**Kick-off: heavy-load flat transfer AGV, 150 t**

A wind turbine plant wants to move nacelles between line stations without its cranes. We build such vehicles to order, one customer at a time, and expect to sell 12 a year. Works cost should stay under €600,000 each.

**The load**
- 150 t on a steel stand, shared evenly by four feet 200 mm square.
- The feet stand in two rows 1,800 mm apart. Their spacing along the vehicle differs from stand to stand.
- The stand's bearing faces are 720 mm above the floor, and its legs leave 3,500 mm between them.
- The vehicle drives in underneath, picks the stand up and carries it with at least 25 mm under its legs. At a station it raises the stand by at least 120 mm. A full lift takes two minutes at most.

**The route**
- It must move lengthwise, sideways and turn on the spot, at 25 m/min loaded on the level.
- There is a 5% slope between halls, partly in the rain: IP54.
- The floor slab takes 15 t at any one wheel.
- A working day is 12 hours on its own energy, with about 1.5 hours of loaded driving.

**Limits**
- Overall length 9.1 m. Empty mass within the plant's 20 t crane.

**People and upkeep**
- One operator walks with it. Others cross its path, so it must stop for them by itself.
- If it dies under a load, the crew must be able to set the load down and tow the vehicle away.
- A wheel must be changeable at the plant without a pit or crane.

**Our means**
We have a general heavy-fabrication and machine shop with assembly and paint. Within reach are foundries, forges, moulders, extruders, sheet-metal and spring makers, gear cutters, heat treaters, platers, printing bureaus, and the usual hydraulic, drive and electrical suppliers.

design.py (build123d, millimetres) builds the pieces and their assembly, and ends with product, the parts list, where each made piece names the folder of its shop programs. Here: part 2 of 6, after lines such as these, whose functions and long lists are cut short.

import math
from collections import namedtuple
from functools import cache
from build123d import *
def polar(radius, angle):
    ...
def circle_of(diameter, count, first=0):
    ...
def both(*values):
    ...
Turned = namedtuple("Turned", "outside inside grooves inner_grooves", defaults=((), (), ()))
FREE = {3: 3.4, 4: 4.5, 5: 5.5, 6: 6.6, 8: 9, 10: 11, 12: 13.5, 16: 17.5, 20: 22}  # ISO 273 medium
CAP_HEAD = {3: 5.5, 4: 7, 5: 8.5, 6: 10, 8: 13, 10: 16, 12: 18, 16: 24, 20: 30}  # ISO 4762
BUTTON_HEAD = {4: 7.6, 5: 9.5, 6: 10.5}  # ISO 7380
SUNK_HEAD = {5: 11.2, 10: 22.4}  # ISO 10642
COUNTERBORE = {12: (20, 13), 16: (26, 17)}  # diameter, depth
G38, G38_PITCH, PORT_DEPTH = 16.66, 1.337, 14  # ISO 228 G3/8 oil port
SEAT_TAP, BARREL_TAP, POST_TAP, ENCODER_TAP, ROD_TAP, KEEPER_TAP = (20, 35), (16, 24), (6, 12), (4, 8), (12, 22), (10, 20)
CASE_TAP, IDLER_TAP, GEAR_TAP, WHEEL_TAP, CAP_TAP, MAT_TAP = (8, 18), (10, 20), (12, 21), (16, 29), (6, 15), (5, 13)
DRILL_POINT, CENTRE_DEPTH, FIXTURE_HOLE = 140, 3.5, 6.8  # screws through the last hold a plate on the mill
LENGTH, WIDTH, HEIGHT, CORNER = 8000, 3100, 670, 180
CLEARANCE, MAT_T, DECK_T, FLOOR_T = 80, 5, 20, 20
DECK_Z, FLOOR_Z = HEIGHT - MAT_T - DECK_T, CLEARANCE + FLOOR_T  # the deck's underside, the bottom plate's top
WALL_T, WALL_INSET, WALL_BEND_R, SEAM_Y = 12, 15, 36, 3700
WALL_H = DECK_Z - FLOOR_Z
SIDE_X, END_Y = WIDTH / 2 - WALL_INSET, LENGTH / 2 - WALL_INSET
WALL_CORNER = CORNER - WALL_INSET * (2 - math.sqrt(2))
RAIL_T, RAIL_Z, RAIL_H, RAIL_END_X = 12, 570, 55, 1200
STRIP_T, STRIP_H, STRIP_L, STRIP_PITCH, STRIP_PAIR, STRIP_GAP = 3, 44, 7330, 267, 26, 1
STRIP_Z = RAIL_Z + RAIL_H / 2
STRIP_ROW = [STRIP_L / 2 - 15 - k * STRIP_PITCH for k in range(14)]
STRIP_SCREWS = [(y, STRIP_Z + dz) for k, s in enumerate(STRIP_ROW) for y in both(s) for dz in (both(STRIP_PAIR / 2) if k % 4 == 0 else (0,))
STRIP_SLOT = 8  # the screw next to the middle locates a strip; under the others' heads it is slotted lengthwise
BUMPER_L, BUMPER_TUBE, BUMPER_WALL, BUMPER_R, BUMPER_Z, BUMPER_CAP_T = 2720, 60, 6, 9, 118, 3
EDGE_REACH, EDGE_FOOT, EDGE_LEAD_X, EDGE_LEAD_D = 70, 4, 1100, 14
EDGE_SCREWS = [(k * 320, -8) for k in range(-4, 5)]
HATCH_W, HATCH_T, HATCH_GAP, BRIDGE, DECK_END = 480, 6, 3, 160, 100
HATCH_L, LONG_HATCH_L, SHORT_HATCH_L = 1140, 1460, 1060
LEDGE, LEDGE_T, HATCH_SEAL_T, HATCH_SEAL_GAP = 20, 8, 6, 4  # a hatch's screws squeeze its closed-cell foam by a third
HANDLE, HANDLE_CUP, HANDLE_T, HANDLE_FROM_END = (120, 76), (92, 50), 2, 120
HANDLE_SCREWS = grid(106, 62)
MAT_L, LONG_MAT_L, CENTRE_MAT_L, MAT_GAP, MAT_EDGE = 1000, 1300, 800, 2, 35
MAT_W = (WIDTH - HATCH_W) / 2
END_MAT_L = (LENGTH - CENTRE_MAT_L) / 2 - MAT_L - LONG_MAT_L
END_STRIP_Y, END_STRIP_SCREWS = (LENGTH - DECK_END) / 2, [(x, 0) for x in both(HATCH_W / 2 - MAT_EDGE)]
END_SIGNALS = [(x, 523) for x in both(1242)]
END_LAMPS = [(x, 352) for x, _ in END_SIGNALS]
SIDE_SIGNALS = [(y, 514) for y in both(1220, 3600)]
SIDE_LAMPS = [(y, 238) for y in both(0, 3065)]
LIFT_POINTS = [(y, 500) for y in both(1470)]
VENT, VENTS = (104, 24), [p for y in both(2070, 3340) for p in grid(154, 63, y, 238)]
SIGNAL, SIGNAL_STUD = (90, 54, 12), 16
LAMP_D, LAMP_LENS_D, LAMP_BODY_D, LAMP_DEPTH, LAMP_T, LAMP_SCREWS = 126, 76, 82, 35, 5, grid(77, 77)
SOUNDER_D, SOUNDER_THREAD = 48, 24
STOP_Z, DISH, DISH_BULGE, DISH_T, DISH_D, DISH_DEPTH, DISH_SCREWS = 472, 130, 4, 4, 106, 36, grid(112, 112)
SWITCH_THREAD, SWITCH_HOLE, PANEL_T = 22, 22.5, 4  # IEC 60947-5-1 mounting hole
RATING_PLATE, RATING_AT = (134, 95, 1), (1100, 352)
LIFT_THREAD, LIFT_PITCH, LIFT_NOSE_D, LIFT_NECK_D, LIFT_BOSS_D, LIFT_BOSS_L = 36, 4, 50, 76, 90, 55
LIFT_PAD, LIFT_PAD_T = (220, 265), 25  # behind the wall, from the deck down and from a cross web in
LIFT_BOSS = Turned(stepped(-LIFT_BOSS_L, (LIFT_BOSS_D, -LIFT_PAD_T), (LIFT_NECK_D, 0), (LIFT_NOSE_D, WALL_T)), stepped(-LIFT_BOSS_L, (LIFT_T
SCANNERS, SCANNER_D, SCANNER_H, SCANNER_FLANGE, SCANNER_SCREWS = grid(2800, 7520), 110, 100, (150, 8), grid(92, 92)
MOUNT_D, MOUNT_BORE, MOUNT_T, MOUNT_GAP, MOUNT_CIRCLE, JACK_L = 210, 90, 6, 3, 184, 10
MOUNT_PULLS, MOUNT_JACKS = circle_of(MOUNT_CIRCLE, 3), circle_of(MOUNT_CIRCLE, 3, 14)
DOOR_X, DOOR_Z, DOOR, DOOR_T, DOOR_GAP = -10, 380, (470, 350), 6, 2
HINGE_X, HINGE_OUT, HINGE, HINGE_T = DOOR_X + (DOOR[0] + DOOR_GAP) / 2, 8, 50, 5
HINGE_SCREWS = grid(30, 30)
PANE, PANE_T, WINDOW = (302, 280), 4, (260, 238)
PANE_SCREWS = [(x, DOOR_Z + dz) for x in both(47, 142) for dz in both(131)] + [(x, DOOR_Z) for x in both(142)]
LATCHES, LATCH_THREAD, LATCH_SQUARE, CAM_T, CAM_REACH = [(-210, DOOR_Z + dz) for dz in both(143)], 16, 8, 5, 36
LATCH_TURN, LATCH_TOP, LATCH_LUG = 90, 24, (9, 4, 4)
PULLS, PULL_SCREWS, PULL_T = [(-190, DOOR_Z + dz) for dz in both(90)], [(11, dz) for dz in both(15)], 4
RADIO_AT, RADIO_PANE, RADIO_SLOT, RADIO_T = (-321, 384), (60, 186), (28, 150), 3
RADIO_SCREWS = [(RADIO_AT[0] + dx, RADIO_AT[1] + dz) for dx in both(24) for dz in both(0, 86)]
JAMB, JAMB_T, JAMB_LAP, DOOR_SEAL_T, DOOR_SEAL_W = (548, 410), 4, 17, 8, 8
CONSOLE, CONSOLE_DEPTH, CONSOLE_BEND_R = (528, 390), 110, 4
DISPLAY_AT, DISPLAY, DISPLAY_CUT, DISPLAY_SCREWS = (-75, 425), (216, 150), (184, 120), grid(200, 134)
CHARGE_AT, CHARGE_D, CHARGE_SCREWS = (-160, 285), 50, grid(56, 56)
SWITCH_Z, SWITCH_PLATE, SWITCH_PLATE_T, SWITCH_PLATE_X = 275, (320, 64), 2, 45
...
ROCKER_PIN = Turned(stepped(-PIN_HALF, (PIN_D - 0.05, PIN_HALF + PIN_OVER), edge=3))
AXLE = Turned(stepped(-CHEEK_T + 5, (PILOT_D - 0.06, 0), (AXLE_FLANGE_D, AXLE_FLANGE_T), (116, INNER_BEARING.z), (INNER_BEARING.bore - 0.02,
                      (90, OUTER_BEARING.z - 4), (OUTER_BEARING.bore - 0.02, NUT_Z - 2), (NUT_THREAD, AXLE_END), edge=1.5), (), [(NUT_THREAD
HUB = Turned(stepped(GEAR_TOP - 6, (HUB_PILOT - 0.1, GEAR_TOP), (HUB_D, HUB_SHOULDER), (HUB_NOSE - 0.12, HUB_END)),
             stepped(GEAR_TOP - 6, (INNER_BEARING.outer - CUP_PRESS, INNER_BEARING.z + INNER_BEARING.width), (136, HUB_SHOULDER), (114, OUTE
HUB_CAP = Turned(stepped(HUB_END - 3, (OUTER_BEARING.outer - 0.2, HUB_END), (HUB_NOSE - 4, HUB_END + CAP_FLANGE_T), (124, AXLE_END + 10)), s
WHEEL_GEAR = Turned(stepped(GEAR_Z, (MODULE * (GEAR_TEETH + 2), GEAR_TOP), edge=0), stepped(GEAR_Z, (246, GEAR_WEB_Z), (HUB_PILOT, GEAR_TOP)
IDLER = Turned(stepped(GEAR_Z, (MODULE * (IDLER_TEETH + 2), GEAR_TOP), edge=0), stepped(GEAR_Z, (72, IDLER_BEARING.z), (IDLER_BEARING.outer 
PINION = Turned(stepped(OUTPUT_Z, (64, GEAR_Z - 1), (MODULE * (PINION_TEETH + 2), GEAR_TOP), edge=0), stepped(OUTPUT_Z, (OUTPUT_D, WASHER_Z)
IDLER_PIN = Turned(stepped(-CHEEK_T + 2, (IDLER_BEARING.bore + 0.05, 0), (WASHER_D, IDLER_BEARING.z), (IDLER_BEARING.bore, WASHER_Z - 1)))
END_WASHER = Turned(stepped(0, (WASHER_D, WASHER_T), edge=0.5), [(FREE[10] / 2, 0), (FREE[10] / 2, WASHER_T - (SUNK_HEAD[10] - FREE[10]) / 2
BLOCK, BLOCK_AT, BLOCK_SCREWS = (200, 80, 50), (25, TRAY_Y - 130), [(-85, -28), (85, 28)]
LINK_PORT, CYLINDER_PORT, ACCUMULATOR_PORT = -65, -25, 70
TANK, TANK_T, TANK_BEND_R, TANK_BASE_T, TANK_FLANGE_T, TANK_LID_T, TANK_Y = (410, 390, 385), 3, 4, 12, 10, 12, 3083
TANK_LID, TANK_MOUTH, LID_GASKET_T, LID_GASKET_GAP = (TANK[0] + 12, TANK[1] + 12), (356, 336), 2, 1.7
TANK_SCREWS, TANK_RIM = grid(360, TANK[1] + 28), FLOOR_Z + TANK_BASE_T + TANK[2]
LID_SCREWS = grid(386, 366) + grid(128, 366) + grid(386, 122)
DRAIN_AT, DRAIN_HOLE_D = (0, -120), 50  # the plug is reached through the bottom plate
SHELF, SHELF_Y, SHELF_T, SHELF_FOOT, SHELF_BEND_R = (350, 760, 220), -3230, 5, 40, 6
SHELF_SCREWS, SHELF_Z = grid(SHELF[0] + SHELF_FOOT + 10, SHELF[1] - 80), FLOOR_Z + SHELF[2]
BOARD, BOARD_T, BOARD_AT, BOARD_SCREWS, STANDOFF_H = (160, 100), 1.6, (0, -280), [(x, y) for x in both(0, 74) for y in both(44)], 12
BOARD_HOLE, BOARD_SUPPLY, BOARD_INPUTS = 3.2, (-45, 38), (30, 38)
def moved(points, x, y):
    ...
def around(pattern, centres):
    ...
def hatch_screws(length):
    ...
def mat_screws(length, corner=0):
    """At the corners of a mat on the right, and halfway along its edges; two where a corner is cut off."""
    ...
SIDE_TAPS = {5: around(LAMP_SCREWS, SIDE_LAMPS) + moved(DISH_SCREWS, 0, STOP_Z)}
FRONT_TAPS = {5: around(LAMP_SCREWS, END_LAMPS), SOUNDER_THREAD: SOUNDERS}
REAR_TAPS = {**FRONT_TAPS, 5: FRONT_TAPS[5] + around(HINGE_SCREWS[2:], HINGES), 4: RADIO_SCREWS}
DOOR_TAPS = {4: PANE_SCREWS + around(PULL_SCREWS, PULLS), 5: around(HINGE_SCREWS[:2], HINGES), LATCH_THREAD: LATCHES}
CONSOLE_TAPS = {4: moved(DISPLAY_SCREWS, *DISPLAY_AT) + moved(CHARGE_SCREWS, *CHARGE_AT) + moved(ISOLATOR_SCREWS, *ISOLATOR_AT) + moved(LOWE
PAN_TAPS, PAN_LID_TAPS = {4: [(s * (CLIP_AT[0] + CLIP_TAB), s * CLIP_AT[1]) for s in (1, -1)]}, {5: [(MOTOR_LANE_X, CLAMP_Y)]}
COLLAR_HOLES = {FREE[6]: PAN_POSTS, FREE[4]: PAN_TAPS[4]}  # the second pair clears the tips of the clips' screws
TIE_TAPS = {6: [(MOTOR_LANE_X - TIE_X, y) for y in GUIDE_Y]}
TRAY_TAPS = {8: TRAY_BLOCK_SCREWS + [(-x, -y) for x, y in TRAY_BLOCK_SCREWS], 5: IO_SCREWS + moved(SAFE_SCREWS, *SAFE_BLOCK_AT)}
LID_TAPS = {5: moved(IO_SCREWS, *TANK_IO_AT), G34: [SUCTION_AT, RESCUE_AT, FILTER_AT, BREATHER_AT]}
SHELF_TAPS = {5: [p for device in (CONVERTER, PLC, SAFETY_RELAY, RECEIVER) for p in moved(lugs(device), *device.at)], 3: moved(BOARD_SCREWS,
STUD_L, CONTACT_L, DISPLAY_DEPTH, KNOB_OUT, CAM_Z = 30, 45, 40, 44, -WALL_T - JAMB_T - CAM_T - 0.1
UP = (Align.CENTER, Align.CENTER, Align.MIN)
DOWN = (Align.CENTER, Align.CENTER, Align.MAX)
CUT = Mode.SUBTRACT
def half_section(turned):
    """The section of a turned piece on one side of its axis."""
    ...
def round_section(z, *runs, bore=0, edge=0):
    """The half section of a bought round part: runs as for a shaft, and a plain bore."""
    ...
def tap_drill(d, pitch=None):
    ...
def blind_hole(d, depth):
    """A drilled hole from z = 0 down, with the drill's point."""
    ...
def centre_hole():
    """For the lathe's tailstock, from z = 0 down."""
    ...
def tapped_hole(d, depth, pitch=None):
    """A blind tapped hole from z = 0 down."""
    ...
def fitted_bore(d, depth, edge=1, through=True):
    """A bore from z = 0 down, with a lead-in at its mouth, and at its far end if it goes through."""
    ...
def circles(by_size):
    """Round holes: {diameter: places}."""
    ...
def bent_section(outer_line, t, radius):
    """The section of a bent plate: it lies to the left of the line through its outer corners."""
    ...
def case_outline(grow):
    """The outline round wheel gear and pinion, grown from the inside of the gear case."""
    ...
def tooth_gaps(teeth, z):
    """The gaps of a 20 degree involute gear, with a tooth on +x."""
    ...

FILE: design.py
def upright(start, end, low=FLOOR_Z, high=DECK_Z):
    """The outline of a plate that stands on edge; its y is the height above the floor."""
    with BuildSketch() as outline:
        with Locations((start, low)):
            Rectangle(end - start, high - low, align=Align.MIN)
    return outline.sketch


def make_girder():
    with BuildPart() as girder:
        with BuildSketch():
            add(upright(WALL_T - END_Y, END_Y - WALL_T))
            with Locations(*[(y, MOTOR_LANE_Z) for y in both(ROW_PITCH)], *[(y, LANE_Z) for y in both(END_LANE_Y)]):
                Circle(GROMMET_D / 2, mode=CUT)
        extrude(amount=GIRDER_T)
    return girder.part


def make_diaphragm():
    with BuildPart() as diaphragm:
        with BuildSketch():
            add(upright(-GIRDER_X, GIRDER_X, high=DECK_Z - LEDGE_T))
            add(circles({LANE_D: [(x, LANE_Z) for x in both(TRUNK_X)], GROMMET_D: [(0, CENTRE_LANE_Z)]}), mode=CUT)
        extrude(amount=WEB_T)
    return diaphragm.part


LANES = [(x - LINE_X, LANE_Z) for x in (OIL_LANE_X, LAMP_LANE_X)]
SENSOR_LANES = [(x, SENSOR_LANE_Z) for x in both(SENSOR_LANE_X)]


def make_cross_web():
    """Between a well and its valve bay."""
    with BuildPart() as web:
        with BuildSketch():
            add(upright(WELL_IN, WELL_OUT))
            add(circles({LANE_D: LANES + [(x, MOTOR_LANE_Z) for x in both(MOTOR_LANE_X)], HOSE_HOLE_D: [(0, PORT_Z)], SENSOR_LANE_D: SENSOR_LANES}), mode=CUT)
        extrude(amount=WEB_T)
    return web.part


def make_arch_web():
    """At a well's other end; a wheel passes its arch."""
    with BuildPart() as web:
        with BuildSketch():
            add(upright(WELL_IN, WELL_OUT))
            add(circles({LANE_D: LANES, 2 * ARCH_R: [(0, AXLE_Z - LIFT)]}), mode=CUT)
        extrude(amount=WEB_T)
    return web.part


def make_cross_rib():
    """Halved into the long ribs, whose notches open downward; each crossing is welded over its full height in all four corners."""
    with BuildPart() as rib:
        with BuildSketch():
            add(upright(WELL_IN, WELL_OUT, RIB_Z))
            with Locations(*[(x, DECK_Z) for x in both(RIB_AT)]):
                Rectangle(RIB_T + RIB_PLAY, RIB_H, mode=CUT)
            add(circles({LANE_D: LANES, HOSE_HOLE_D: [(0, PORT_Z)], SENSOR_LANE_D: SENSOR_LANES}), mode=CUT)
        extrude(amount=RIB_T)
    return rib.part


def make_long_rib():
    with BuildPart() as rib:
        with BuildSketch():
            add(upright(-WELL, WELL, RIB_Z))
            with Locations(*[(x, RIB_Z) for x in both(RIB_AT)]):
                Rectangle(RIB_T + RIB_PLAY, RIB_H, mode=CUT)
        extrude(amount=RIB_T)
    return rib.part


def make_well_rib():
    """From a cross rib to the web at that end of the well."""
    with BuildPart() as rib:
        extrude(upright(RIB_AT + RIB_T / 2, WELL, RIB_Z), RIB_T)
    return rib.part


def make_centre_rib():
    """Spans the middle bay, from arch web to arch web."""
    with BuildPart() as rib:
        with BuildSketch():
            add(upright(-BAY, BAY, DEEP_RIB_Z))
            add(circles({WINCH_THREAD: [(x, WINCH_Z) for x in WINCH_HOLES]}), mode=CUT)
        extrude(amount=RIB_T)
    return rib.part


def make_end_rib():
    """Spans an end bay, from the arch web to the end wall; at the rear, the leads of lamps, stop buttons and scanners pass its hole."""
    with BuildPart() as rib:
        with BuildSketch():
            add(upright(ROWS[-1] + WELL + WEB_T, END_Y - WALL_T, DEEP_RIB_Z))
            add(circles({WINCH_THREAD: [(END_LANE_Y - 150 + x, WINCH_Z) for x in WINCH_HOLES]}), mode=CUT)
            with Locations((END_LANE_Y, LANE_Z)):
                Circle(GROMMET_D / 2, mode=CUT)
        extrude(amount=RIB_T)
    return rib.part


def make_cylinder_seat():
    """z = 0 is the face that the cylinder head bears on."""
    with BuildPart() as seat:
        with Locations((0, 0, SEAT_STOCK)):
            Box(SEAT, SEAT, SEAT_T + SEAT_STOCK, align=DOWN)
        Cylinder(SEAT_FACE_D / 2, SEAT_STOCK, align=UP, mode=CUT)
        add(fitted_bore(SEAT_BORE, SEAT_RECESS, through=False), mode=CUT)
        Hole(SEAT_WAY / 2)
        with Locations(*SEAT_BOLTS):
            add(tapped_hole(*SEAT_TAP), mode=CUT)
        with Locations(*SEAT_FIXTURE):
            Hole(FIXTURE_HOLE / 2)
    return seat.part


def make_swivel_stop():
    with BuildPart() as stop:
        extrude(upright(-WELL, STOP_Y, *STOP_SPAN), STOP_T)
    return stop.part


def side_wall_cuts():
    with BuildSketch() as cuts:
        add(circles({SIGNAL_STUD + 1: SIDE_SIGNALS, LAMP_BODY_D + 2: SIDE_LAMPS, DISH_D + 2: [(0, STOP_Z)], LIFT_NOSE_D + 0.6: LIFT_POINTS}))
        with Locations(*VENTS):
            SlotOverall(*VENT)
    return cuts.sketch


def make_side_wall():
    with BuildPart() as wall:
        with BuildSketch():
            add(upright(-SEAM_Y, SEAM_Y))
            add(side_wall_cuts(), mode=CUT)
            add(circles(SIDE_TAPS), mode=CUT)
        extrude(amount=WALL_T)
    return wall.part


# An end wall's outer corners in plan, from its end face, and the faces that carry fittings.
END_WALL_LINE = [(-SIDE_X, END_Y - SEAM_Y), (-SIDE_X, WALL_CORNER), (WALL_CORNER - SIDE_X, 0), (SIDE_X - WALL_CORNER, 0), (SIDE_X, WALL_CORNER), (SIDE_X, END_Y - SEAM_Y)]
CORNER_FACES = [Plane((s * (SIDE_X - WALL_CORNER / 2), WALL_CORNER / 2, 0), x_dir=(1, s, 0), z_dir=(s, -1, 0)) for s in (-1, 1)]
CORNER_RAIL_LINE = [(RAIL_END_X, -RAIL_T), (SIDE_X - WALL_CORNER + RAIL_T * (math.sqrt(2) - 1), -RAIL_T), (SIDE_X + RAIL_T, WALL_CORNER - RAIL_T * (math.sqrt(2) - 1)), (SIDE_X + RAIL_T, END_Y - SEAM_Y)]


def end_wall_cuts(with_door):
    with BuildSketch() as cuts:
        add(circles({SIGNAL_STUD + 1: END_SIGNALS, LAMP_BODY_D + 2: END_LAMPS, EDGE_LEAD_D: [(EDGE_LEAD_X, BUMPER_Z)]}))
        if with_door:
            with Locations((DOOR_X, DOOR_Z)):
                RectangleRounded(*(size + 2 * DOOR_GAP for size in DOOR), 8)
            with Locations(RADIO_AT):
                RectangleRounded(*RADIO_SLOT, 6)
    return cuts.sketch


def end_wall(with_door, taps):
    with BuildPart() as wall:
        with BuildSketch(Plane.XY.offset(FLOOR_Z)):
            add(bent_section(END_WALL_LINE, WALL_T, WALL_BEND_R))
        extrude(amount=WALL_H)
        with BuildSketch(Plane.XZ):
            add(end_wall_cuts(with_door))
            add(circles(taps))
        extrude(amount=-WALL_T, mode=CUT)
        for face in CORNER_FACES:
            with BuildSketch(face):
                add(circles({DISH_D + 2: [(0, STOP_Z)], 5: moved(DISH_SCREWS, 0, STOP_Z)}))
            extrude(amount=-WALL_T, mode=CUT)
    return wall.part


def make_rear_wall():
    return end_wall(True, REAR_TAPS)


def make_front_wall():
    """Like the rear wall, without the door"""
    return end_wall(False, FRONT_TAPS)


def make_side_rail():
    with BuildPart() as rail:
        with BuildSketch():
            add(upright(-SEAM_Y, SEAM_Y, RAIL_Z, RAIL_Z + RAIL_H))
            add(circles({5: STRIP_SCREWS}), mode=CUT)
        extrude(amount=RAIL_T)
    return rail.part


def make_corner_rail():
    with BuildPart() as rail:
        extrude(bent_section(CORNER_RAIL_LINE, RAIL_T, WALL_BEND_R + WALL_T), RAIL_H / 2, both=True)
    return rail.part


def make_lifting_boss():
    with BuildPart() as boss:
        revolve(half_section(LIFT_BOSS), Axis.Z)
    return boss.part


def make_lifting_pad():
    """Takes a lifting boss's load from the wall into deck and cross web; x = 0 is the boss's axis."""
    y, z = LIFT_POINTS[1]
    to_web = ROWS[2] + WELL - y
    with BuildPart() as pad:
        with BuildSketch():
            add(upright(to_web - LIFT_PAD[0], to_web, DECK_Z - LIFT_PAD[1]))
            add(circles({LIFT_NECK_D + 0.6: [(0, z)]}), mode=CUT)
        extrude(amount=LIFT_PAD_T)
    return pad.part


def make_bumper_carrier():
    with BuildPart() as carrier:
        with BuildSketch(Plane.YZ):
            RectangleRounded(BUMPER_TUBE, BUMPER_TUBE, BUMPER_R)
            RectangleRounded(BUMPER_TUBE - 2 * BUMPER_WALL, BUMPER_TUBE - 2 * BUMPER_WALL, BUMPER_R - BUMPER_WALL, mode=CUT)
        extrude(amount=BUMPER_L / 2 - BUMPER_CAP_T, both=True)
        extrude(circles({6: EDGE_SCREWS}), BUMPER_TUBE, mode=CUT)
        extrude(circles({EDGE_LEAD_D: [(EDGE_LEAD_X, 0)]}), BUMPER_TUBE, both=True, mode=CUT)
    return carrier.part


def make_bumper_cap():
    with BuildPart() as cap:
        with BuildSketch():
            RectangleRounded(BUMPER_TUBE - 2, BUMPER_TUBE - 2, BUMPER_R - 1)
        extrude(amount=BUMPER_CAP_T)
    return cap.part


# ================================================================ deck covering and wall fittings
def mat(width, length, screws=(), corner=0):
    """The countersunk heads of its screws draw themselves flush into the rubber."""
    with BuildPart() as sheet:
        with BuildSketch() as outline:
            Rectangle(width, length - MAT_GAP)
            if corner:
                chamfer(outline.vertices().sort_by_distance((width, length))[0], corner)
            if screws:
                add(circles({FREE[6]: screws}), mode=CUT)
        extrude(amount=MAT_T)
    return sheet.part


def make_end_mat():
    return mat(MAT_W, END_MAT_L, mat_screws(END_MAT_L, CORNER), CORNER)


def make_long_mat():
    return mat(MAT_W, LONG_MAT_L, mat_screws(LONG_MAT_L))


def make_mat():
    return mat(MAT_W, MAT_L, mat_screws(MAT_L))


def make_centre_mat():
    return mat(MAT_W, CENTRE_MAT_L, mat_screws(CENTRE_MAT_L))


def make_bridge_mat():
    return mat(HATCH_W - 2 * MAT_GAP, BRIDGE)


def make_end_strip():
    return mat(HATCH_W - 2 * MAT_GAP, DECK_END, END_STRIP_SCREWS)


def handles(length):
    return [(0, y) for y in both(length / 2 - HANDLE_FROM_END)]


def hatch(length):
    with BuildPart() as lid:
        with BuildSketch():
            RectangleRounded(HATCH_W - 2 * HATCH_GAP, length - 2 * HATCH_GAP, 8)
            with Locations(*handles(length)):
                RectangleRounded(HANDLE_CUP[0] + 1, HANDLE_CUP[1] + 1, 6, mode=CUT)
            add(circles({4: around(HANDLE_SCREWS, handles(length))}), mode=CUT)
        extrude(amount=HATCH_T)
        with Locations(*[(*at, HATCH_T) for at in hatch_screws(length)]):
            CounterSinkHole(FREE[5] / 2, SUNK_HEAD[5] / 2, counter_sink_angle=90)
    return lid.part


def make_hatch():
    return hatch(HATCH_L)


def make_long_hatch():
    return hatch(LONG_HATCH_L)


def make_short_hatch():
    return hatch(SHORT_HATCH_L)


def frame_seal(width, length, rim, t, holes=None):
    with BuildPart() as seal:
        with BuildSketch():
            RectangleRounded(width, length, 10)
            RectangleRounded(width - 2 * rim, length - 2 * rim, 8, mode=CUT)
            if holes:
                add(circles(holes), mode=CUT)
        extrude(amount=t)
    return seal.part


def hatch_seal(length):
    return frame_seal(HATCH_W - 2 * HATCH_GAP, length - 2 * HATCH_GAP, LEDGE - HATCH_GAP - 1, HATCH_SEAL_T, {FREE[5]: hatch_screws(length)})


def make_hatch_seal():
    return hatch_seal(HATCH_L)


def make_long_hatch_seal():
    return hatch_seal(LONG_HATCH_L)

def make_short_hatch_seal():
    return hatch_seal(SHORT_HATCH_L)


def make_side_strip():
    """Half a side's strip: two meet in the middle, so that they fit the paint booth"""
    with BuildPart() as strip:
        with BuildSketch():
            add(upright(STRIP_GAP / 2, STRIP_L / 2, STRIP_Z - STRIP_H / 2, STRIP_Z + STRIP_H / 2))
            add(circles({FREE[5]: [(STRIP_ROW[-1], STRIP_Z)]}), mode=CUT)
            with Locations(*[(y, z) for y, z in STRIP_SCREWS if y > STRIP_ROW[-1]]):
                SlotOverall(STRIP_SLOT, FREE[5], mode=CUT)
        extrude(amount=STRIP_T)
    return strip.part


def make_stop_dish():
    floor_d = DISH_D - 24
    with BuildPart() as dish:
        with BuildSketch() as plate:
            with BuildLine():
                corners = circle_of(DISH * math.sqrt(2), 4, 45)
                for start, end in zip(corners, corners[1:] + corners[:1]):
                    SagittaArc(start, end, -DISH_BULGE)
            make_face()
            fillet(plate.vertices(), 10)
        extrude(amount=DISH_T)
        chamfer(dish.edges().group_by(Axis.Z)[-1], 1.5)
        extrude(circles({FREE[5]: DISH_SCREWS}), DISH_T, mode=CUT)
        with Locations((0, 0, -DISH_DEPTH - PANEL_T)):
            Cone(floor_d / 2 + PANEL_T, DISH_D / 2, DISH_DEPTH + PANEL_T, align=UP)
        with Locations((0, 0, -DISH_DEPTH)):
            Cone(floor_d / 2, DISH_D / 2 - 2, DISH_DEPTH + DISH_T, align=UP, mode=CUT)
        Hole(SWITCH_HOLE / 2)
    return dish.part


def make_rating_plate():
    with BuildPart() as plate:
        with BuildSketch():
            RectangleRounded(*RATING_PLATE[:2], 2)
        extrude(amount=RATING_PLATE[2])
    return plate.part


def pane(centre, size, t, screws):
    with BuildPart() as glass:
        with BuildSketch():
            with Locations(centre):
                RectangleRounded(*size, 5)
            add(circles({FREE[4]: screws}), mode=CUT)
        extrude(amount=t)
    return glass.part


def make_door_pane():
    return pane((0, DOOR_Z), PANE, PANE_T, PANE_SCREWS)


def make_radio_pane():
    return pane(RADIO_AT, RADIO_PANE, RADIO_T, RADIO_SCREWS)


def make_door():
    with BuildPart() as door:
        with BuildSketch():
            with Locations((DOOR_X, DOOR_Z)):
                RectangleRounded(*DOOR, 6)
            with Locations((0, DOOR_Z)):
                RectangleRounded(*WINDOW, 6, mode=CUT)
            add(circles(DOOR_TAPS), mode=CUT)
        extrude(amount=DOOR_T)
    return door.part


def make_door_jamb():
    with BuildPart() as jamb:
        with BuildSketch():
            with Locations((0, DOOR_Z)):
                RectangleRounded(*JAMB, 5)
            with Locations((DOOR_X, DOOR_Z)):
                RectangleRounded(*(size - 2 * JAMB_LAP for size in DOOR), 8, mode=CUT)
        extrude(amount=JAMB_T)
    return jamb.part


def make_door_seal():
    return frame_seal(*(size - DOOR_SEAL_W for size in DOOR), DOOR_SEAL_W, DOOR_SEAL_T)


def console_cuts():
    with BuildSketch() as cuts:
        add(circles({CHARGE_D + 1: [CHARGE_AT], SWITCH_HOLE: SWITCHES, LOWERING_D + 1: [LOWERING_AT],
                     FREE[8]: moved(HAND_PUMP_SCREWS, *HAND_PUMP_AT), HAND_PUMP_PORT[0] + 2: moved(HAND_PUMP_PORTS, *HAND_PUMP_AT)}))
        with Locations(ISOLATOR_AT):
            RectangleRounded(ISOLATOR_BODY[0] + 1, ISOLATOR_BODY[1] + 1, 4)
        with Locations(DISPLAY_AT):
            RectangleRounded(DISPLAY_CUT[0] + 1, DISPLAY_CUT[1] + 1, 2)
    return cuts.sketch


CONSOLE_SETBACK = CONSOLE_BEND_R + PANEL_T + 1


def console_line(across):
    return [(-across / 2, CONSOLE_DEPTH), (-across / 2, 0), (across / 2, 0), (across / 2, CONSOLE_DEPTH)]


def make_console():
    """A tray that opens toward the door; z = 0 is the back of its panel."""
    with BuildPart() as console:
        for across, along, plane in ((CONSOLE[0], CONSOLE[1], Plane((0, DOOR_Z, 0), (1, 0, 0), (0, -1, 0))), (CONSOLE[1], CONSOLE[0], Plane((0, DOOR_Z, 0), (0, 1, 0), (1, 0, 0)))):
            with BuildSketch(plane):
                add(bent_section(console_line(across), PANEL_T, CONSOLE_BEND_R))
            extrude(amount=along / 2 - CONSOLE_SETBACK, both=True)
        with BuildSketch():
            add(console_cuts())
            add(circles(CONSOLE_TAPS))
        extrude(amount=PANEL_T, mode=CUT)
    return console.part


def make_switch_plate():
    """The switches' heads clamp it to the console."""
    with BuildPart() as plate:
        with BuildSketch():
            with Locations((SWITCH_PLATE_X, SWITCH_Z)):
                RectangleRounded(*SWITCH_PLATE, 3)
            add(circles({SWITCH_HOLE: SWITCHES}), mode=CUT)
        extrude(amount=SWITCH_PLATE_T)
    return plate.part


def make_scanner_mount():
    """Hangs under the bottom plate on its pull screws, against its jack screws; z points down."""
    with BuildPart() as mount:
        with BuildSketch():
            Circle(MOUNT_D / 2)
            add(circles({MOUNT_BORE: [(0, 0)], FREE[6]: SCANNER_SCREWS + MOUNT_PULLS, 6: MOUNT_JACKS}), mode=CUT)
        extrude(amount=MOUNT_T)
    return mount.part


def make_pump_pad():
    """Stiffens the console behind the hand pump, and takes its screws."""
    with BuildPart() as pad:
        with BuildSketch():
            RectangleRounded(*PUMP_PAD, 8)
            add(circles({8: HAND_PUMP_SCREWS, HAND_PUMP_PORT[0] + 2: HAND_PUMP_PORTS}), mode=CUT)
        extrude(amount=PUMP_PAD_T)
    return pad.part


# ================================================================ lift cylinder
def turned_piece(turned):
    with BuildPart() as piece:
        revolve(half_section(turned), Axis.Z)
    return piece.part


def head_outline(stock=0):
    """The flat is the oil port's sealing face; the blank has stock on it."""
    with BuildSketch() as outline:
        Circle(HEAD_D / 2)
        with Locations((0, HEAD_FLAT + stock)):
            Rectangle(HEAD_D, HEAD_D, align=(Align.CENTER, Align.MIN), mode=CUT)
    return outline.sketch


def make_cylinder_head():
    with BuildPart() as head:
        with BuildSketch(Plane.XY.offset(HEAD_Z)):
            add(head_outline())
        extrude(amount=HEAD_T)
        with Locations((0, 0, SEAT_Z)):
            Cylinder(HEAD_PILOT / 2, HEAD_SPIGOT, align=UP)
        chamfer(head.edges().group_by(Axis.Z)[-1], 1)
        with Locations(*SEAT_BOLTS):
            Cylinder(FREE[20] / 2, HEAD_TOP, align=UP, mode=CUT)
        with Locations(Plane.XY.offset(HEAD_Z).reverse()):
            Cylinder(BARREL_SEAT / 2, BARREL_RECESS, align=DOWN, mode=CUT)
        with Locations(Plane.XY.offset(OIL_Z).reverse()):
            add(fitted_bore(SHAFT_BUSH_D, SHAFT_BUSH_L + SHAFT_SEAL_L, 0.5, False), mode=CUT)
        with Locations(*[Plane((*at, OIL_Z), z_dir=(0, 0, -1)) for at in BARREL_BOLTS]):
            add(tapped_hole(*BARREL_TAP), mode=CUT)
        revolve(round_section(OIL_Z, (HEAD_GROOVE_D, OIL_Z + HEAD_GROOVE_DEPTH), bore=HEAD_GROOVE_D - 2 * HEAD_GROOVE_W), Axis.Z, mode=CUT)
        Cylinder(SHAFT_WAY / 2, HEAD_TOP, align=UP, mode=CUT)
        # the oil way, from the port in the rim to the room above the piston
        with Locations(Plane((0, HEAD_FLAT, PORT_Z), z_dir=(0, 1, 0))):
            add(tapped_hole(G38, PORT_DEPTH, G38_PITCH), mode=CUT)
            add(blind_hole(OIL_WAY_D, OIL_WAY_L), mode=CUT)
        with Locations(Plane((0, OIL_WAY_Y, OIL_Z), z_dir=(0, 0, -1))):
            add(blind_hole(OIL_INLET_D, PORT_Z - OIL_Z), mode=CUT)
        # the sensors' seats, and the groove that their leads leave by
        with Locations((*STROKE_SENSOR_AT, HEAD_TOP)):
            Cylinder(G38 / 2, PORT_DEPTH, align=DOWN, mode=CUT)
            Cylinder(tap_drill(G38) / 2, HEAD_TOP - HEAD_Z, align=DOWN, mode=CUT)
        with Locations(*[(*at, HEAD_TOP) for at in ENCODER_SCREWS]):
            add(tapped_hole(*ENCODER_TAP), mode=CUT)
        with BuildSketch(Plane.XY.offset(LEAD_GROOVE_Z)):
            SlotCenterPoint(polar(HEAD_D / 2, LEAD_GROOVE_ANGLE), polar(LEAD_GROOVE_FROM, LEAD_GROOVE_ANGLE), LEAD_GROOVE)
        extrude(amount=HEAD_T, mode=CUT)
    return head.part


def make_barrel():
    with BuildPart() as barrel:
        revolve(half_section(BARREL), Axis.Z)
        with Locations(Plane((0, 0, VENT_Z), z_dir=(1, 0, 0))):  # lets the air out from under the piston
            Cylinder(VENT_D / 2, BARREL_D, align=UP, mode=CUT)
        with Locations(Plane((BARREL_D / 2, 0, VENT_Z), z_dir=(1, 0, 0))):
            add(tapped_hole(*VENT_TAP), mode=CUT)
        with Locations(Plane((0, 0, LOCK_Z), z_dir=(0, 1, 0))):
            Hole(LOCK_THREAD / 2)
    return barrel.part


def make_barrel_flange():
    with BuildPart() as flange:
        revolve(half_section(BARREL_FLANGE), Axis.Z)
        extrude(circles({FREE[16]: BARREL_BOLTS}), OIL_Z, mode=CUT)
    return flange.part


def make_gland():
    with BuildPart() as gland:
        revolve(half_section(GLAND), Axis.Z)
        with Locations(*[Plane((*at, GLAND_Z), z_dir=(0, 0, -1)) for at in GLAND_PINS]):  # for the pin spanner
            add(blind_hole(*GLAND_PIN), mode=CUT)
    return gland.part


def make_piston():
    with BuildPart() as piston:
        revolve(half_section(PISTON), Axis.Z)
        extrude(circles({FREE[12]: PISTON_SCREWS, 4: NUT_MOUNTS}), OIL_Z, mode=CUT)
    return piston.part


def make_nut_plate():
    with BuildPart() as plate:
        with BuildSketch():
            Circle(NUT_PLATE[0] / 2)
            SlotOverall(*NUT_BAR)
            add(circles({NUT_PLATE[1]: [(0, 0)], NUT_GROMMET: NUT_MOUNTS, 4: SPLINE_SCREWS}), mode=CUT)
        extrude(amount=NUT_PLATE_T)
    return plate.part


def make_rod():
    with BuildPart() as rod:
        revolve(half_section(ROD), Axis.Z)
        Box(FOOT_D + 2, FOOT_W, HEIGHT, align=UP, mode=Mode.INTERSECT)
        with Locations(Plane((0, FOOT_W / 2, PIN_Z), z_dir=(0, 1, 0))):
            add(fitted_bore(BUSH_D, FOOT_W), mode=CUT)
        with Locations((0, 0, ROD_TOP)):
            add(blind_hole(*ROD_HOLE), mode=CUT)
        with Locations(*[(*at, ROD_TOP) for at in PISTON_SCREWS]):
            add(tapped_hole(*ROD_TAP), mode=CUT)
    return rod.part


def make_shaft_bush():
    return turned_piece(SHAFT_BUSH)


# ================================================================ rocker and carrier
def make_rocker_bush():
    return turned_piece(ROCKER_BUSH)


def make_rocker_pin():
    with BuildPart() as pin:
        revolve(half_section(ROCKER_PIN), Axis.Z)
        with Locations((0, KEEPER_Z - PIN_Z, KEEPER_SLOT[0])):
            Box(PIN_D, PIN_D, KEEPER_SLOT[1] - KEEPER_SLOT[0], align=(Align.CENTER, Align.MIN, Align.MIN), mode=CUT)
        with Locations(Plane.XY.offset(-PIN_HALF).reverse()):  # grease goes in here and comes out between the bushes
            Cylinder(NIPPLE_THREAD / 2, NIPPLE_DEPTH, align=DOWN, mode=CUT)
            add(blind_hole(GREASE_WAY, GREASE_WAY_L), mode=CUT)
        with Locations(Plane.YZ):
            Cylinder(GREASE_OUTLET / 2, PIN_D, align=UP, mode=CUT)
    return pin.part


def make_pin_keeper():
    with BuildPart() as keeper:
        with BuildSketch():
            with Locations((0, KEEPER_Z + 0.2 + KEEPER[1] / 2)):
                RectangleRounded(*KEEPER, 5)
            add(circles({FREE[10]: KEEPER_SCREWS}), mode=CUT)
        extrude(amount=KEEPER_T)
    return keeper.part


def cheek_outline():
    """Level under the stop arm and round the webs, and drawn out along the gear train."""
    reach, top, end = CASE_R + CASE_FLANGE, CHEEK_TOP - AXLE_Z, CASE_END_R + CASE_FLANGE
    centre = Vector(polar(MOTOR_X, GEAR_RISE))
    upper, far, lower = (centre + Vector(polar(end, angle)) for angle in (90, 0, -45))
    with BuildSketch() as level:
        with BuildLine():
            Polyline(upper, (-reach, top), (-reach, -reach), (reach, -reach), lower)
            ThreePointArc(lower, far, upper)
        make_face()
        fillet(level.vertices().filter_by(lambda v: v.X < 0 or v.Y < -reach + 1), CHEEK_CORNER_R)
    return level.sketch.rotate(Axis.Z, -GEAR_RISE)


POST_HOLES = [Plane(Rot(0, 0, -GEAR_RISE) * Pos(y, CHEEK_TOP - AXLE_Z, -CHEEK_T / 2) * Rot(-90, 0, 0)) for x, y in PAN_POSTS if x > 0]


def make_carrier_cheek():
    with BuildPart() as cheek:
        extrude(cheek_outline(), CHEEK_T, dir=(0, 0, -1))
        add(fitted_bore(PILOT_D, CHEEK_T, through=False), mode=CUT)
        with Locations((MOTOR_X, 0)):
            add(fitted_bore(PILOT_D, -REDUCER_Z), mode=CUT)
        with Locations((MOTOR_X, 0, REDUCER_Z)):
            Cylinder(REDUCER_SEAT / 2, CHEEK_T, align=DOWN, mode=CUT)
        with Locations((IDLER_X, 0)):
            add(fitted_bore(IDLER_BEARING.bore, CHEEK_T, through=False), mode=CUT)
        with Locations(*AXLE_SCREWS):
            Hole(AXLE_THREAD / 2)
        with Locations(*REDUCER_SCREWS):
            CounterBoreHole(FREE[12] / 2, COUNTERBORE[12][0] / 2, COUNTERBORE[12][1])
        with Locations(*CASE_SCREWS):
            Hole(CASE_TAP[0] / 2, CASE_TAP[1])
            Hole(tap_drill(CASE_TAP[0]) / 2)
        with Locations(*CASE_DOWELS):
            Hole(DOWEL_D / 2)
        with Locations(*POST_HOLES):
            add(tapped_hole(*POST_TAP), mode=CUT)
    return cheek.part


def make_carrier_web():
    """z = 0 is its outer face."""
    with BuildPart() as web:
        extrude(upright(-CHEEK_X, CHEEK_X, CARRIER_WEB_Z, CARRIER_WEB_Z + CARRIER_WEB_H), -CARRIER_WEB_T)
        with Locations((0, PIN_Z)):
            add(fitted_bore(PIN_D, CARRIER_WEB_T, through=False), mode=CUT)
        with Locations(*KEEPER_SCREWS):
            add(tapped_hole(*KEEPER_TAP), mode=CUT)
        with Locations(*CARRIER_WEB_FIXTURE):
            Hole(FIXTURE_HOLE / 2)
    return web.part


def make_rocker_pad():
    with BuildPart() as pad:
        Box(*PAD, PAD_T, align=UP)
    return pad.part


def make_stop_arm():
    root, tip = CHEEK_X + CHEEK_T - 10, ARM_TIP / 2
    half = [(root, ARM_ROOT[0]), (root, ARM_ROOT[1]), (50, 250), (tip, ARM_REACH - 60), (tip, ARM_REACH)]
    with BuildPart() as arm:
        with BuildSketch():
            Polygon(*half, *[(-x, y) for x, y in half[::-1]], align=None)
        extrude(amount=ARM_T)
    return arm.part


# ================================================================ cable pan and tie arm
def pan_ring(d, t, cuts=None):
    """A flat ring round the barrel, on the four posts' screws."""
    with BuildPart() as disc:
        with BuildSketch():
            Circle(d / 2)
            add(circles({PAN_BORE: [(0, 0)], FREE[6]: PAN_POSTS}), mode=CUT)
            if cuts:
                add(cuts, mode=CUT)
        extrude(amount=t)
    return disc.part


def make_cable_pan():
    """The cables go down to their motors through its two slots."""
    with BuildSketch() as cuts:
        with Locations(*[(s * CLIP_AT[0], s * PAN_SLOT_Y) for s in (-1, 1)]):
            SlotOverall(*PAN_SLOT, rotation=90)
        add(circles(PAN_TAPS))
    return pan_ring(PAN_D, PAN_T, cuts.sketch)


def make_pan_collar():
    r, lead = COLLAR_D / 2, 180 + COLLAR_LEAD_ANGLE
    centre = polar(r - COLLAR_LEAD_R, lead)
    curve = moved([polar(COLLAR_LEAD_R, angle) for angle in (lead, (lead + 180) / 2, 180)], *centre)
    foot, corner = (curve[2][0], COLLAR_STEP), (-math.sqrt(r ** 2 - COLLAR_STEP ** 2), COLLAR_STEP)
    with BuildPart() as collar:
        with BuildSketch() as outline:
            with BuildLine():
                for s in (-1, 1):
                    ThreePointArc(*[Vector(at) * s for at in curve])
                    Polyline(*[Vector(at) * s for at in (curve[2], foot, corner)])
                    ThreePointArc(*[Vector(at) * s for at in (corner, (0, r), polar(r, COLLAR_LEAD_ANGLE))])
            make_face()
            fillet(outline.vertices().filter_by(lambda v: abs(abs(v.Y) - COLLAR_STEP) < 0.1), MOTOR_CABLE / 2)
            add(circles({PAN_BORE: [(0, 0)], **COLLAR_HOLES}), mode=CUT)
        extrude(amount=PAN_ROOM)
    return collar.part


def make_pan_spacer():
    """The lid turns round it."""
    return pan_ring(PAN_SPACER_D, PAN_SPACER_T)


def make_pan_keeper():
    return pan_ring(PAN_KEEPER_D, PAN_T)


VOLUTE = [MOTOR_LANE_X + RIM_MOUTH / 2, -MOTOR_LANE_X, MOTOR_LANE_X - RIM_MOUTH / 2]  # where the rim's middle crosses the x axis, clockwise
LUG_FACE = TIE_X - BALL_W / 2


def volute(grow):
    """The area inside the rim's middle line, grown by so much."""
    start, half, end = (x + grow * math.copysign(1, x) for x in VOLUTE)
    with BuildSketch() as area:
        with BuildLine():
            ThreePointArc((start, 0), ((start + half) / 2, (half - start) / 2), (half, 0))
            ThreePointArc((half, 0), ((half + end) / 2, (end - half) / 2), (end, 0))
            Line((end, 0), (start, 0))
        make_face()
    return area.sketch


def make_pan_rim():
    """Hangs from the lid, 2 over the pan's floor."""
    with BuildPart() as rim:
        with BuildSketch():
            add(volute(RIM_T / 2))
            add(volute(-RIM_T / 2), mode=CUT)
        extrude(amount=RIM_H, dir=(0, 0, -1))
    return rim.part


def make_pan_lid():
    """Its ear carries the clamp and the tie arm's lug; beyond the clamp it is cut away, so that the cables can rise with the arm."""
    grow, (root, edge) = RIM_T / 2 + RIM_LAP, PAN_EAR
    mouth = VOLUTE[2] + grow
    with BuildPart() as lid:
        with BuildSketch():
            add(volute(grow))
            with Locations((mouth, root)):
                Rectangle(LUG_FACE - mouth, edge - root, align=Align.MIN)
            with Locations((mouth, edge)):
                Rectangle(LUG_FACE - mouth, -edge, align=Align.MIN, mode=CUT)
            add(circles({PAN_LID_BORE: [(0, 0)], **PAN_LID_TAPS}), mode=CUT)
        extrude(amount=PAN_T, dir=(0, 0, 1))
    return lid.part


def make_tie_lug():
    """x = 0 is the face that the ball is screwed to, and y = 0 its screw."""
    with BuildPart() as lug:
        with Locations((0, PAN_EAR[0] - TIE_Y)):
            Box(*TIE_LUG, align=(Align.MAX, Align.MIN, Align.CENTER))
        with Locations(Plane.YZ):
            Hole(BALL_BORE / 2)
    return lug.part


TIE_TOP = GUIDE[2] / 2 + TIE_T
TIE_LINE = [(TIE_T / 2, 0), (TIE_T / 2, TIE_TOP), (MOTOR_LANE_X - GUIDE[0] / 2 - TIE_X, TIE_TOP)]


def tie_bar():
    """The tie arm's upright part, from its ball to its pivot."""
    with BuildSketch() as bar:
        SlotCenterPoint((TIE_L / 2, 0), (0, 0), TIE_H)
        Circle(TIE_EYE_D / 2)
    return bar.sketch


def make_tie_arm():
    """A bar on edge, with two fingers bent over the cables for their guides."""
    with BuildPart() as arm:
        with BuildSketch(Plane.YZ):
            add(tie_bar())
            add(circles({BALL_RING[0]: [(0, 0)], TIE_HOLE: [(TIE_L, 0)]}), mode=CUT)
        extrude(amount=TIE_T / 2, both=True)
        for y in GUIDE_Y:
            with BuildSketch(Plane.XZ.offset(-y)):
                add(bent_section(TIE_LINE, TIE_T, TIE_BEND_R))
            extrude(amount=GUIDE[1] / 2, both=True)
        extrude(circles(TIE_TAPS), TIE_TOP, mode=CUT)
    return arm.part


def make_tie_knuckle():
    """Lets the tie arm swing up, down and sideways, but not roll; its upright pivot is the z axis."""
    with BuildPart() as knuckle:
        with Locations((0, -KNUCKLE_PITCH / 2)):
            Box(KNUCKLE, 2 * KNUCKLE_PITCH, KNUCKLE)
        with Locations(Plane.XY, Plane.YZ.shift_origin((0, -KNUCKLE_PITCH, 0))):
            Hole(PIVOT_D / 2)
    return knuckle.part


def make_tie_bracket():
    with BuildPart() as bracket:
        with Locations((0, -BRACKET_END)):
            Box(BRACKET_W, WELL - KNUCKLE_AT[1] + BRACKET_END, BRACKET_T, align=(Align.CENTER, Align.MIN, Align.MIN))
        Hole(PIVOT_THREAD[0] / 2)
    return bracket.part


# ================================================================ wheel drive
def make_stub_axle():
    with BuildPart() as axle:
        revolve(half_section(AXLE), Axis.Z)
        with Locations((0, 0, AXLE_END)):
            add(centre_hole(), mode=CUT)
        with Locations(*[(*at, AXLE_FLANGE_T) for at in AXLE_SCREWS]):
            CounterBoreHole(FREE[AXLE_THREAD] / 2, COUNTERBORE[AXLE_THREAD][0] / 2, COUNTERBORE[AXLE_THREAD][1], AXLE_FLANGE_T)
    return axle.part


def make_hub():
    with BuildPart() as hub:
        revolve(half_section(HUB), Axis.Z)
        with Locations(*[Plane((*at, GEAR_TOP), z_dir=(0, 0, -1)) for at in GEAR_SCREWS]):
            add(tapped_hole(*GEAR_TAP), mode=CUT)
        with Locations(*[(*at, HUB_SHOULDER) for at in WHEEL_BOLTS]):
            add(tapped_hole(*WHEEL_TAP), mode=CUT)
        with Locations(*[(*at, HUB_END) for at in CAP_SCREWS]):
            add(tapped_hole(*CAP_TAP), mode=CUT)
    return hub.part


def make_hub_cap():
    with BuildPart() as cap:
        revolve(half_section(HUB_CAP), Axis.Z)
        with Locations(*[(*at, HUB_END) for at in CAP_SCREWS]):
            Hole(FREE[6] / 2)
    return cap.part

def make_wheel_gear():
    with BuildPart() as gear:
        revolve(half_section(WHEEL_GEAR), Axis.Z)
        extrude(tooth_gaps(GEAR_TEETH, GEAR_Z), GEAR_TOP - GEAR_Z, dir=(0, 0, 1), mode=CUT)
        with Locations(*GEAR_SCREWS):
            Hole(FREE[12] / 2)
    return gear.part


def make_idler():
    with BuildPart() as gear:
        revolve(half_section(IDLER), Axis.Z)
        extrude(tooth_gaps(IDLER_TEETH, GEAR_Z), GEAR_TOP - GEAR_Z, dir=(0, 0, 1), mode=CUT)
    return gear.part


def splines(play=0):
    """The splines between reducer and pinion, at the pinion's inner end."""
    with BuildSketch(Plane.XY.offset(OUTPUT_Z)) as star:
        with PolarLocations(0, OUTPUT_SPLINES):
            Rectangle(OUTPUT_MAJOR / 2 - 10 * play, OUTPUT_SPLINE_W - play, align=(Align.MIN, Align.CENTER))
    return star.sketch


def make_pinion():
    with BuildPart() as gear:
        revolve(half_section(PINION), Axis.Z)
        extrude(tooth_gaps(PINION_TEETH, GEAR_Z - 1), GEAR_TOP - GEAR_Z + 1, dir=(0, 0, 1), mode=CUT)
        extrude(splines(), WASHER_Z - OUTPUT_Z, mode=CUT)
    return gear.part


def make_idler_pin():
    """Pressed into the cheek, and drawn onto its shoulder by a screw from behind."""
    with BuildPart() as pin:
        revolve(half_section(IDLER_PIN), Axis.Z)
        with Locations(Plane.XY.offset(WASHER_Z - 1), Plane.XY.offset(-CHEEK_T + 2).reverse()):
            add(tapped_hole(*IDLER_TAP), mode=CUT)
    return pin.part


def make_end_washer():
    return turned_piece(END_WASHER)


def case_body(stock=0):
    """The gear case's outside; the casting has stock on flange and boss."""
    with BuildPart() as case:
        with BuildSketch(Plane.XY.offset(CASE_Z - stock)):
            add(case_outline(CASE_FLANGE + stock * math.tan(math.radians(CASE_DRAFT))))
        extrude(amount=CASE_FLANGE_TOP - CASE_Z + stock, taper=CASE_DRAFT)
        with BuildSketch(Plane.XY.offset(CASE_FLANGE_TOP)):
            add(case_outline(CASE_WALL))
        extrude(amount=CASE_TOP - CASE_FLANGE_TOP, taper=CASE_DRAFT)
        fillet(case.edges().group_by(Axis.Z)[-1], CASE_FILLET + 1)
        fillet(case.faces().filter_by(Axis.Z).sort_by(Axis.Z)[1].inner_wires()[0].edges(), CASE_FILLET)
        with BuildSketch(Plane.XY.offset(CASE_ROOF)):
            Circle(SEAL_BOSS_D / 2)
        extrude(amount=SEAL_Z + SEAL_L - CASE_ROOF + stock, taper=CASE_DRAFT)
    return case.part


def case_hollow(below=0):
    """The room for the gears; its core reaches on below the flange."""
    with BuildPart() as room:
        with BuildSketch(Plane.XY.offset(CASE_Z - below)):
            add(case_outline(below * math.tan(math.radians(CASE_DRAFT))))
        extrude(amount=CASE_ROOF - CASE_Z + below, taper=CASE_DRAFT)
        fillet(room.edges().group_by(Axis.Z)[-1], CASE_FILLET)
    return room.part


def make_gear_case():
    """Gears and hub are packed with grease for life."""
    with BuildPart() as case:
        add(case_body())
        add(case_hollow(), mode=CUT)
        Hole(SEAL_LIP_D / 2)
        with Locations((0, 0, SEAL_Z + SEAL_L)):
            add(fitted_bore(SEAL_D, SEAL_L, through=False), mode=CUT)
        extrude(circles({FREE[8]: CASE_SCREWS, DOWEL_D: CASE_DOWELS}), CASE_FLANGE_TOP, mode=CUT)
    return case.part


def make_case_gasket():
    with BuildPart() as gasket:
        with BuildSketch():
            add(case_outline(CASE_FLANGE - 0.5))
            add(case_outline(1), mode=CUT)
            add(circles({FREE[8]: CASE_SCREWS + CASE_DOWELS}), mode=CUT)
        extrude(amount=GASKET_T)
    return gasket.part


# ================================================================ oil supply and controls
def make_valve_tray():
    with BuildPart() as tray:
        with BuildSketch():
            RectangleRounded(*TRAY, 20)
            add(circles({FREE[10]: TRAY_SCREWS, **TRAY_TAPS}), mode=CUT)
        extrude(amount=TRAY_T)
    return tray.part


BLOCK_PORTS = [(x, 0) for x in (LINK_PORT, CYLINDER_PORT, ACCUMULATOR_PORT)]


def make_valve_block():
    """One gallery joins supply, link valve, cylinder, accumulator and transducer."""
    with BuildPart() as block:
        Box(*BLOCK, align=UP)
        with Locations(*[Plane((s * BLOCK[0] / 2, 0, BLOCK[2] / 2), z_dir=(s, 0, 0)) for s in (-1, 1)]):
            add(tapped_hole(G38, PORT_DEPTH, G38_PITCH), mode=CUT)
            Cylinder(OIL_WAY_D / 2, BLOCK[0], align=DOWN, mode=CUT)
        with Locations(*[(*at, BLOCK[2]) for at in BLOCK_PORTS]):
            Cylinder(G38 / 2, PORT_DEPTH, align=DOWN, mode=CUT)
            add(blind_hole(tap_drill(G38), BLOCK[2] / 2), mode=CUT)
        with Locations(*BLOCK_SCREWS):
            Hole(FREE[8] / 2)
    return block.part


TANK_LINE = [(TANK_T - TANK[0] / 2, -TANK[1] / 2), (TANK[0] / 2, -TANK[1] / 2), (TANK[0] / 2, TANK[1] / 2)]


def make_tank_wall():
    with BuildPart() as wall:
        extrude(bent_section(TANK_LINE, TANK_T, TANK_BEND_R), TANK[2], dir=(0, 0, 1))
    return wall.part


def make_tank_base():
    with BuildPart() as base:
        with BuildSketch():
            RectangleRounded(TANK[0] + 16, TANK[1] + 52, 8)
            add(circles({FREE[8]: TANK_SCREWS, G38: [DRAIN_AT]}), mode=CUT)
        extrude(amount=TANK_BASE_T)
    return base.part


def tank_ring(hole, t):
    with BuildPart() as frame:
        with BuildSketch():
            RectangleRounded(*TANK_LID, 8)
            RectangleRounded(*TANK_MOUTH, 20, mode=CUT)
            add(circles({hole: LID_SCREWS}), mode=CUT)
        extrude(amount=t)
    return frame.part


def make_tank_flange():
    return tank_ring(6, TANK_FLANGE_T)


def make_lid_gasket():
    return tank_ring(FREE[6], LID_GASKET_T)


def make_tank_lid():
    with BuildPart() as lid:
        with BuildSketch():
            RectangleRounded(*TANK_LID, 8)
            add(circles({FREE[6]: LID_SCREWS, **LID_TAPS}), mode=CUT)
        extrude(amount=TANK_LID_T)
    return lid.part


SHELF_HALF = [(SHELF[0] / 2 + SHELF_FOOT, SHELF_T - SHELF[2]), (SHELF[0] / 2, SHELF_T - SHELF[2]), (SHELF[0] / 2, 0)]
SHELF_LINE = SHELF_HALF + [(-x, z) for x, z in SHELF_HALF[::-1]]


def make_control_shelf():
    """z = 0 is its top."""
    with BuildPart() as shelf:
        with BuildSketch(Plane.XZ):
            add(bent_section(SHELF_LINE, SHELF_T, SHELF_BEND_R))
        extrude(amount=SHELF[1] / 2, both=True)
        extrude(circles({FREE[8]: SHELF_SCREWS, **SHELF_TAPS}), -SHELF[2], mode=CUT)
    return shelf.part


def make_signal_board():
    with BuildPart() as board:
        with BuildSketch():
            Rectangle(*BOARD)
            add(circles({BOARD_HOLE: BOARD_SCREWS}), mode=CUT)
        extrude(amount=BOARD_T)
    return board.part


# ================================================================ bought parts
def socket(d, top):
    """The hexagon socket of a screw head."""
    with BuildSketch(Plane.XY.offset(top)) as key:
        RegularPolygon(d * 0.31, 6, major_radius=False)
    return key.sketch


def make_cap_screw(d, length):
    with BuildPart() as screw:
        revolve(half_section(Turned([(d / 2 - 0.5, -length), (d / 2, 0.5 - length), (d / 2, 0), (CAP_HEAD[d] / 2, 0), (CAP_HEAD[d] / 2, d)])), Axis.Z)
        extrude(socket(d * 1.3, d), -d / 2, mode=CUT)
    return screw.part


def make_button_screw(d, length):
    r, high = BUTTON_HEAD[d] / 2, 0.55 * d
    with BuildPart() as screw:
        revolve(half_section(Turned([(d / 2, -length), (d / 2, 0), (r, 0), (r, 0.15 * high), (0.8 * r, 0.65 * high), (0.45 * r, high)])), Axis.Z)
        extrude(socket(d * 0.9, high), -0.6 * high, mode=CUT)
    return screw.part


def make_sunk_screw(d, length):
    with BuildPart() as screw:
        revolve(half_section(Turned([(d / 2, -length), (d / 2, (d - SUNK_HEAD[d]) / 2), (SUNK_HEAD[d] / 2, 0)])), Axis.Z)
        extrude(socket(d, 0), -0.4 * d, mode=CUT)
    return screw.part


def round_part(z, *runs, bore=0, edge=0):
    with BuildPart() as part:
        revolve(round_section(z, *runs, bore=bore, edge=edge), Axis.Z)
    return part.part


def ring(*corners):
    """A ring of any section, from its corners as (radius, z)."""
    with BuildPart() as part:
        with BuildSketch(Plane.XZ):
            Polygon(*corners, align=None)
        revolve(axis=Axis.Z)
    return part.part


def split_ring(outer, inner, low, high, gap):
    with BuildPart() as part:
        revolve(round_section(low, (outer, high), bore=inner), Axis.Z)
        with Locations((0, 0, low)):
            Box(gap, outer, high - low, align=(Align.CENTER, Align.MIN, Align.MIN), mode=CUT)
    return part.part


def make_thin_nut():
    with BuildPart() as nut:
        with BuildSketch():
            RegularPolygon(12, 6, major_radius=False)
            Circle(SIGNAL_STUD / 2, mode=CUT)
        extrude(amount=8)
    return nut.part


def make_signal_lamp():
    with BuildPart() as lamp:
        with BuildSketch():
            RectangleRounded(*SIGNAL[:2], 10)
        extrude(amount=SIGNAL[2] - 4, taper=12)
        with BuildSketch():
            with GridLocations(0, 24, 1, 2):
                SlotOverall(SIGNAL[0] - 18, 13)
        extrude(amount=SIGNAL[2])
        Cylinder(SIGNAL_STUD / 2, STUD_L, align=DOWN)
    return lamp.part


def make_work_lamp():
    with BuildPart() as lamp:
        revolve(round_section(-LAMP_DEPTH, (LAMP_BODY_D, 0), (LAMP_D, LAMP_T), (LAMP_LENS_D + 12, LAMP_T + 4), edge=1), Axis.Z)
        Cylinder(LAMP_LENS_D / 2, LAMP_D, align=UP, mode=CUT)
        extrude(circles({FREE[5]: LAMP_SCREWS}), LAMP_T, mode=CUT)
    return lamp.part


def make_lamp_lens():
    with BuildPart() as lens:
        Cylinder(LAMP_LENS_D / 2, LAMP_T + 3, align=UP)
        with Locations(*[(*at, LAMP_T + 3) for at in [(0, 0), *circle_of(48, 6)]]):
            Cone(11, 6, 3, align=UP)
    return lens.part


def make_sounder():
    with BuildPart() as sounder:
        revolve(round_section(-LAMP_DEPTH, (SOUNDER_THREAD - 4, -WALL_T), (SOUNDER_THREAD, 0), (SOUNDER_D, 5), edge=1), Axis.Z)
        with Locations(*[(*at, 5) for at in [(0, 0), *circle_of(24, 6)]]):
            Hole(2.5, 3)
    return sounder.part


def make_stop_button():
    return round_part(-18, (SWITCH_THREAD, 0), (30, 8), (20, 15), (40, 28), edge=3)


def make_console_switch():
    with BuildPart() as switch:
        revolve(round_section(-18, (SWITCH_THREAD, 0), (34, 8), (24, 14), edge=1), Axis.Z)
        Box(30, 8, 26, align=UP)
    return switch.part


def make_contact_block():
    with BuildPart() as block:
        Box(32, 44, CONTACT_L, align=DOWN)
        Hole(SWITCH_THREAD / 2, 20)
    return block.part


def make_contact_edge():
    """Its foot lies on the carrier; y is the height from the carrier's middle."""
    low, top = -BUMPER_TUBE / 2 + BUMPER_R, BUMPER_TUBE / 2 - 3
    with BuildPart() as edge:
        with BuildSketch(Plane.ZY):
            Polygon((0, low), (EDGE_FOOT, low), (EDGE_FOOT, 6), (EDGE_REACH, 7), (EDGE_REACH, 18), (EDGE_FOOT, top), (0, top), align=None)
        extrude(amount=BUMPER_L / 2, both=True)
        extrude(circles({FREE[6]: EDGE_SCREWS}), EDGE_FOOT, mode=CUT)
    return edge.part


def make_hatch_handle():
    with BuildPart() as handle:
        with BuildSketch():
            RectangleRounded(*HANDLE, 6)
            add(circles({FREE[4]: HANDLE_SCREWS}), mode=CUT)
        extrude(amount=HANDLE_T)
        with BuildSketch():
            RectangleRounded(*HANDLE_CUP, 6)
        extrude(amount=-16)
        with BuildSketch(Plane.XY.offset(HANDLE_T)):
            RectangleRounded(HANDLE_CUP[0] - 4, HANDLE_CUP[1] - 4, 4)
        extrude(amount=-16, mode=CUT)
        with Locations((0, 8, -3)):
            Cylinder(4, HANDLE_CUP[0] - 2, rotation=(0, 90, 0))
    return handle.part


def hinge_leaf(side, knuckles):
    with BuildPart() as leaf:
        with BuildSketch():
            with Locations((side * (HINGE / 4 + 3.5), 0)):
                RectangleRounded(HINGE / 2 - 7, HINGE, 3)
            add(circles({FREE[5]: [p for p in HINGE_SCREWS if p[0] * side > 0]}), mode=CUT)
        extrude(amount=HINGE_T)
        for y, length in knuckles:
            with Locations((0, y, HINGE_OUT)):
                Cylinder(6, length, rotation=(90, 0, 0))
            with Locations((side * 6, y, 0)):
                Box(8, length, HINGE_T, align=UP)
        with Locations((0, 0, HINGE_OUT)):
            Cylinder(3 + 0.05 * (side < 0), HINGE - 2, rotation=(90, 0, 0), mode=CUT if side < 0 else Mode.ADD)
    return leaf.part


def make_wall_leaf():
    return hinge_leaf(1, [(y, 14) for y in both(18)])


def make_door_leaf():
    return hinge_leaf(-1, [(0, 21.8)])


def make_door_pull():
    with BuildPart() as pull:
        with BuildSketch():
            RectangleRounded(38, 48, 4)
            add(circles({FREE[4]: PULL_SCREWS}), mode=CUT)
        extrude(amount=PULL_T)
        with BuildSketch():
            with Locations((-6, 0)):
                RectangleRounded(14, 40, 5)
        extrude(amount=16, taper=4)
    return pull.part


def make_latch_body():
    """A quarter-round recess in its top ends the knob's turn both ways; for the other hand the body is fitted turned by a quarter."""
    reach, wide, high = LATCH_LUG
    with BuildPart() as body:
        revolve(round_section(CAM_Z + CAM_T + 0.1, (LATCH_THREAD, 0), (30, 5), (24, LATCH_TOP), bore=11), Axis.Z)
        with BuildSketch(Plane.XY.offset(LATCH_TOP)):
            Circle(reach + 1)
            with Locations((-wide / 2 - 0.03, -wide / 2 - 0.03)):
                Rectangle(2 * reach, 2 * reach, align=Align.MIN, mode=Mode.INTERSECT)
        extrude(amount=-high - 0.2, mode=CUT)
    return body.part
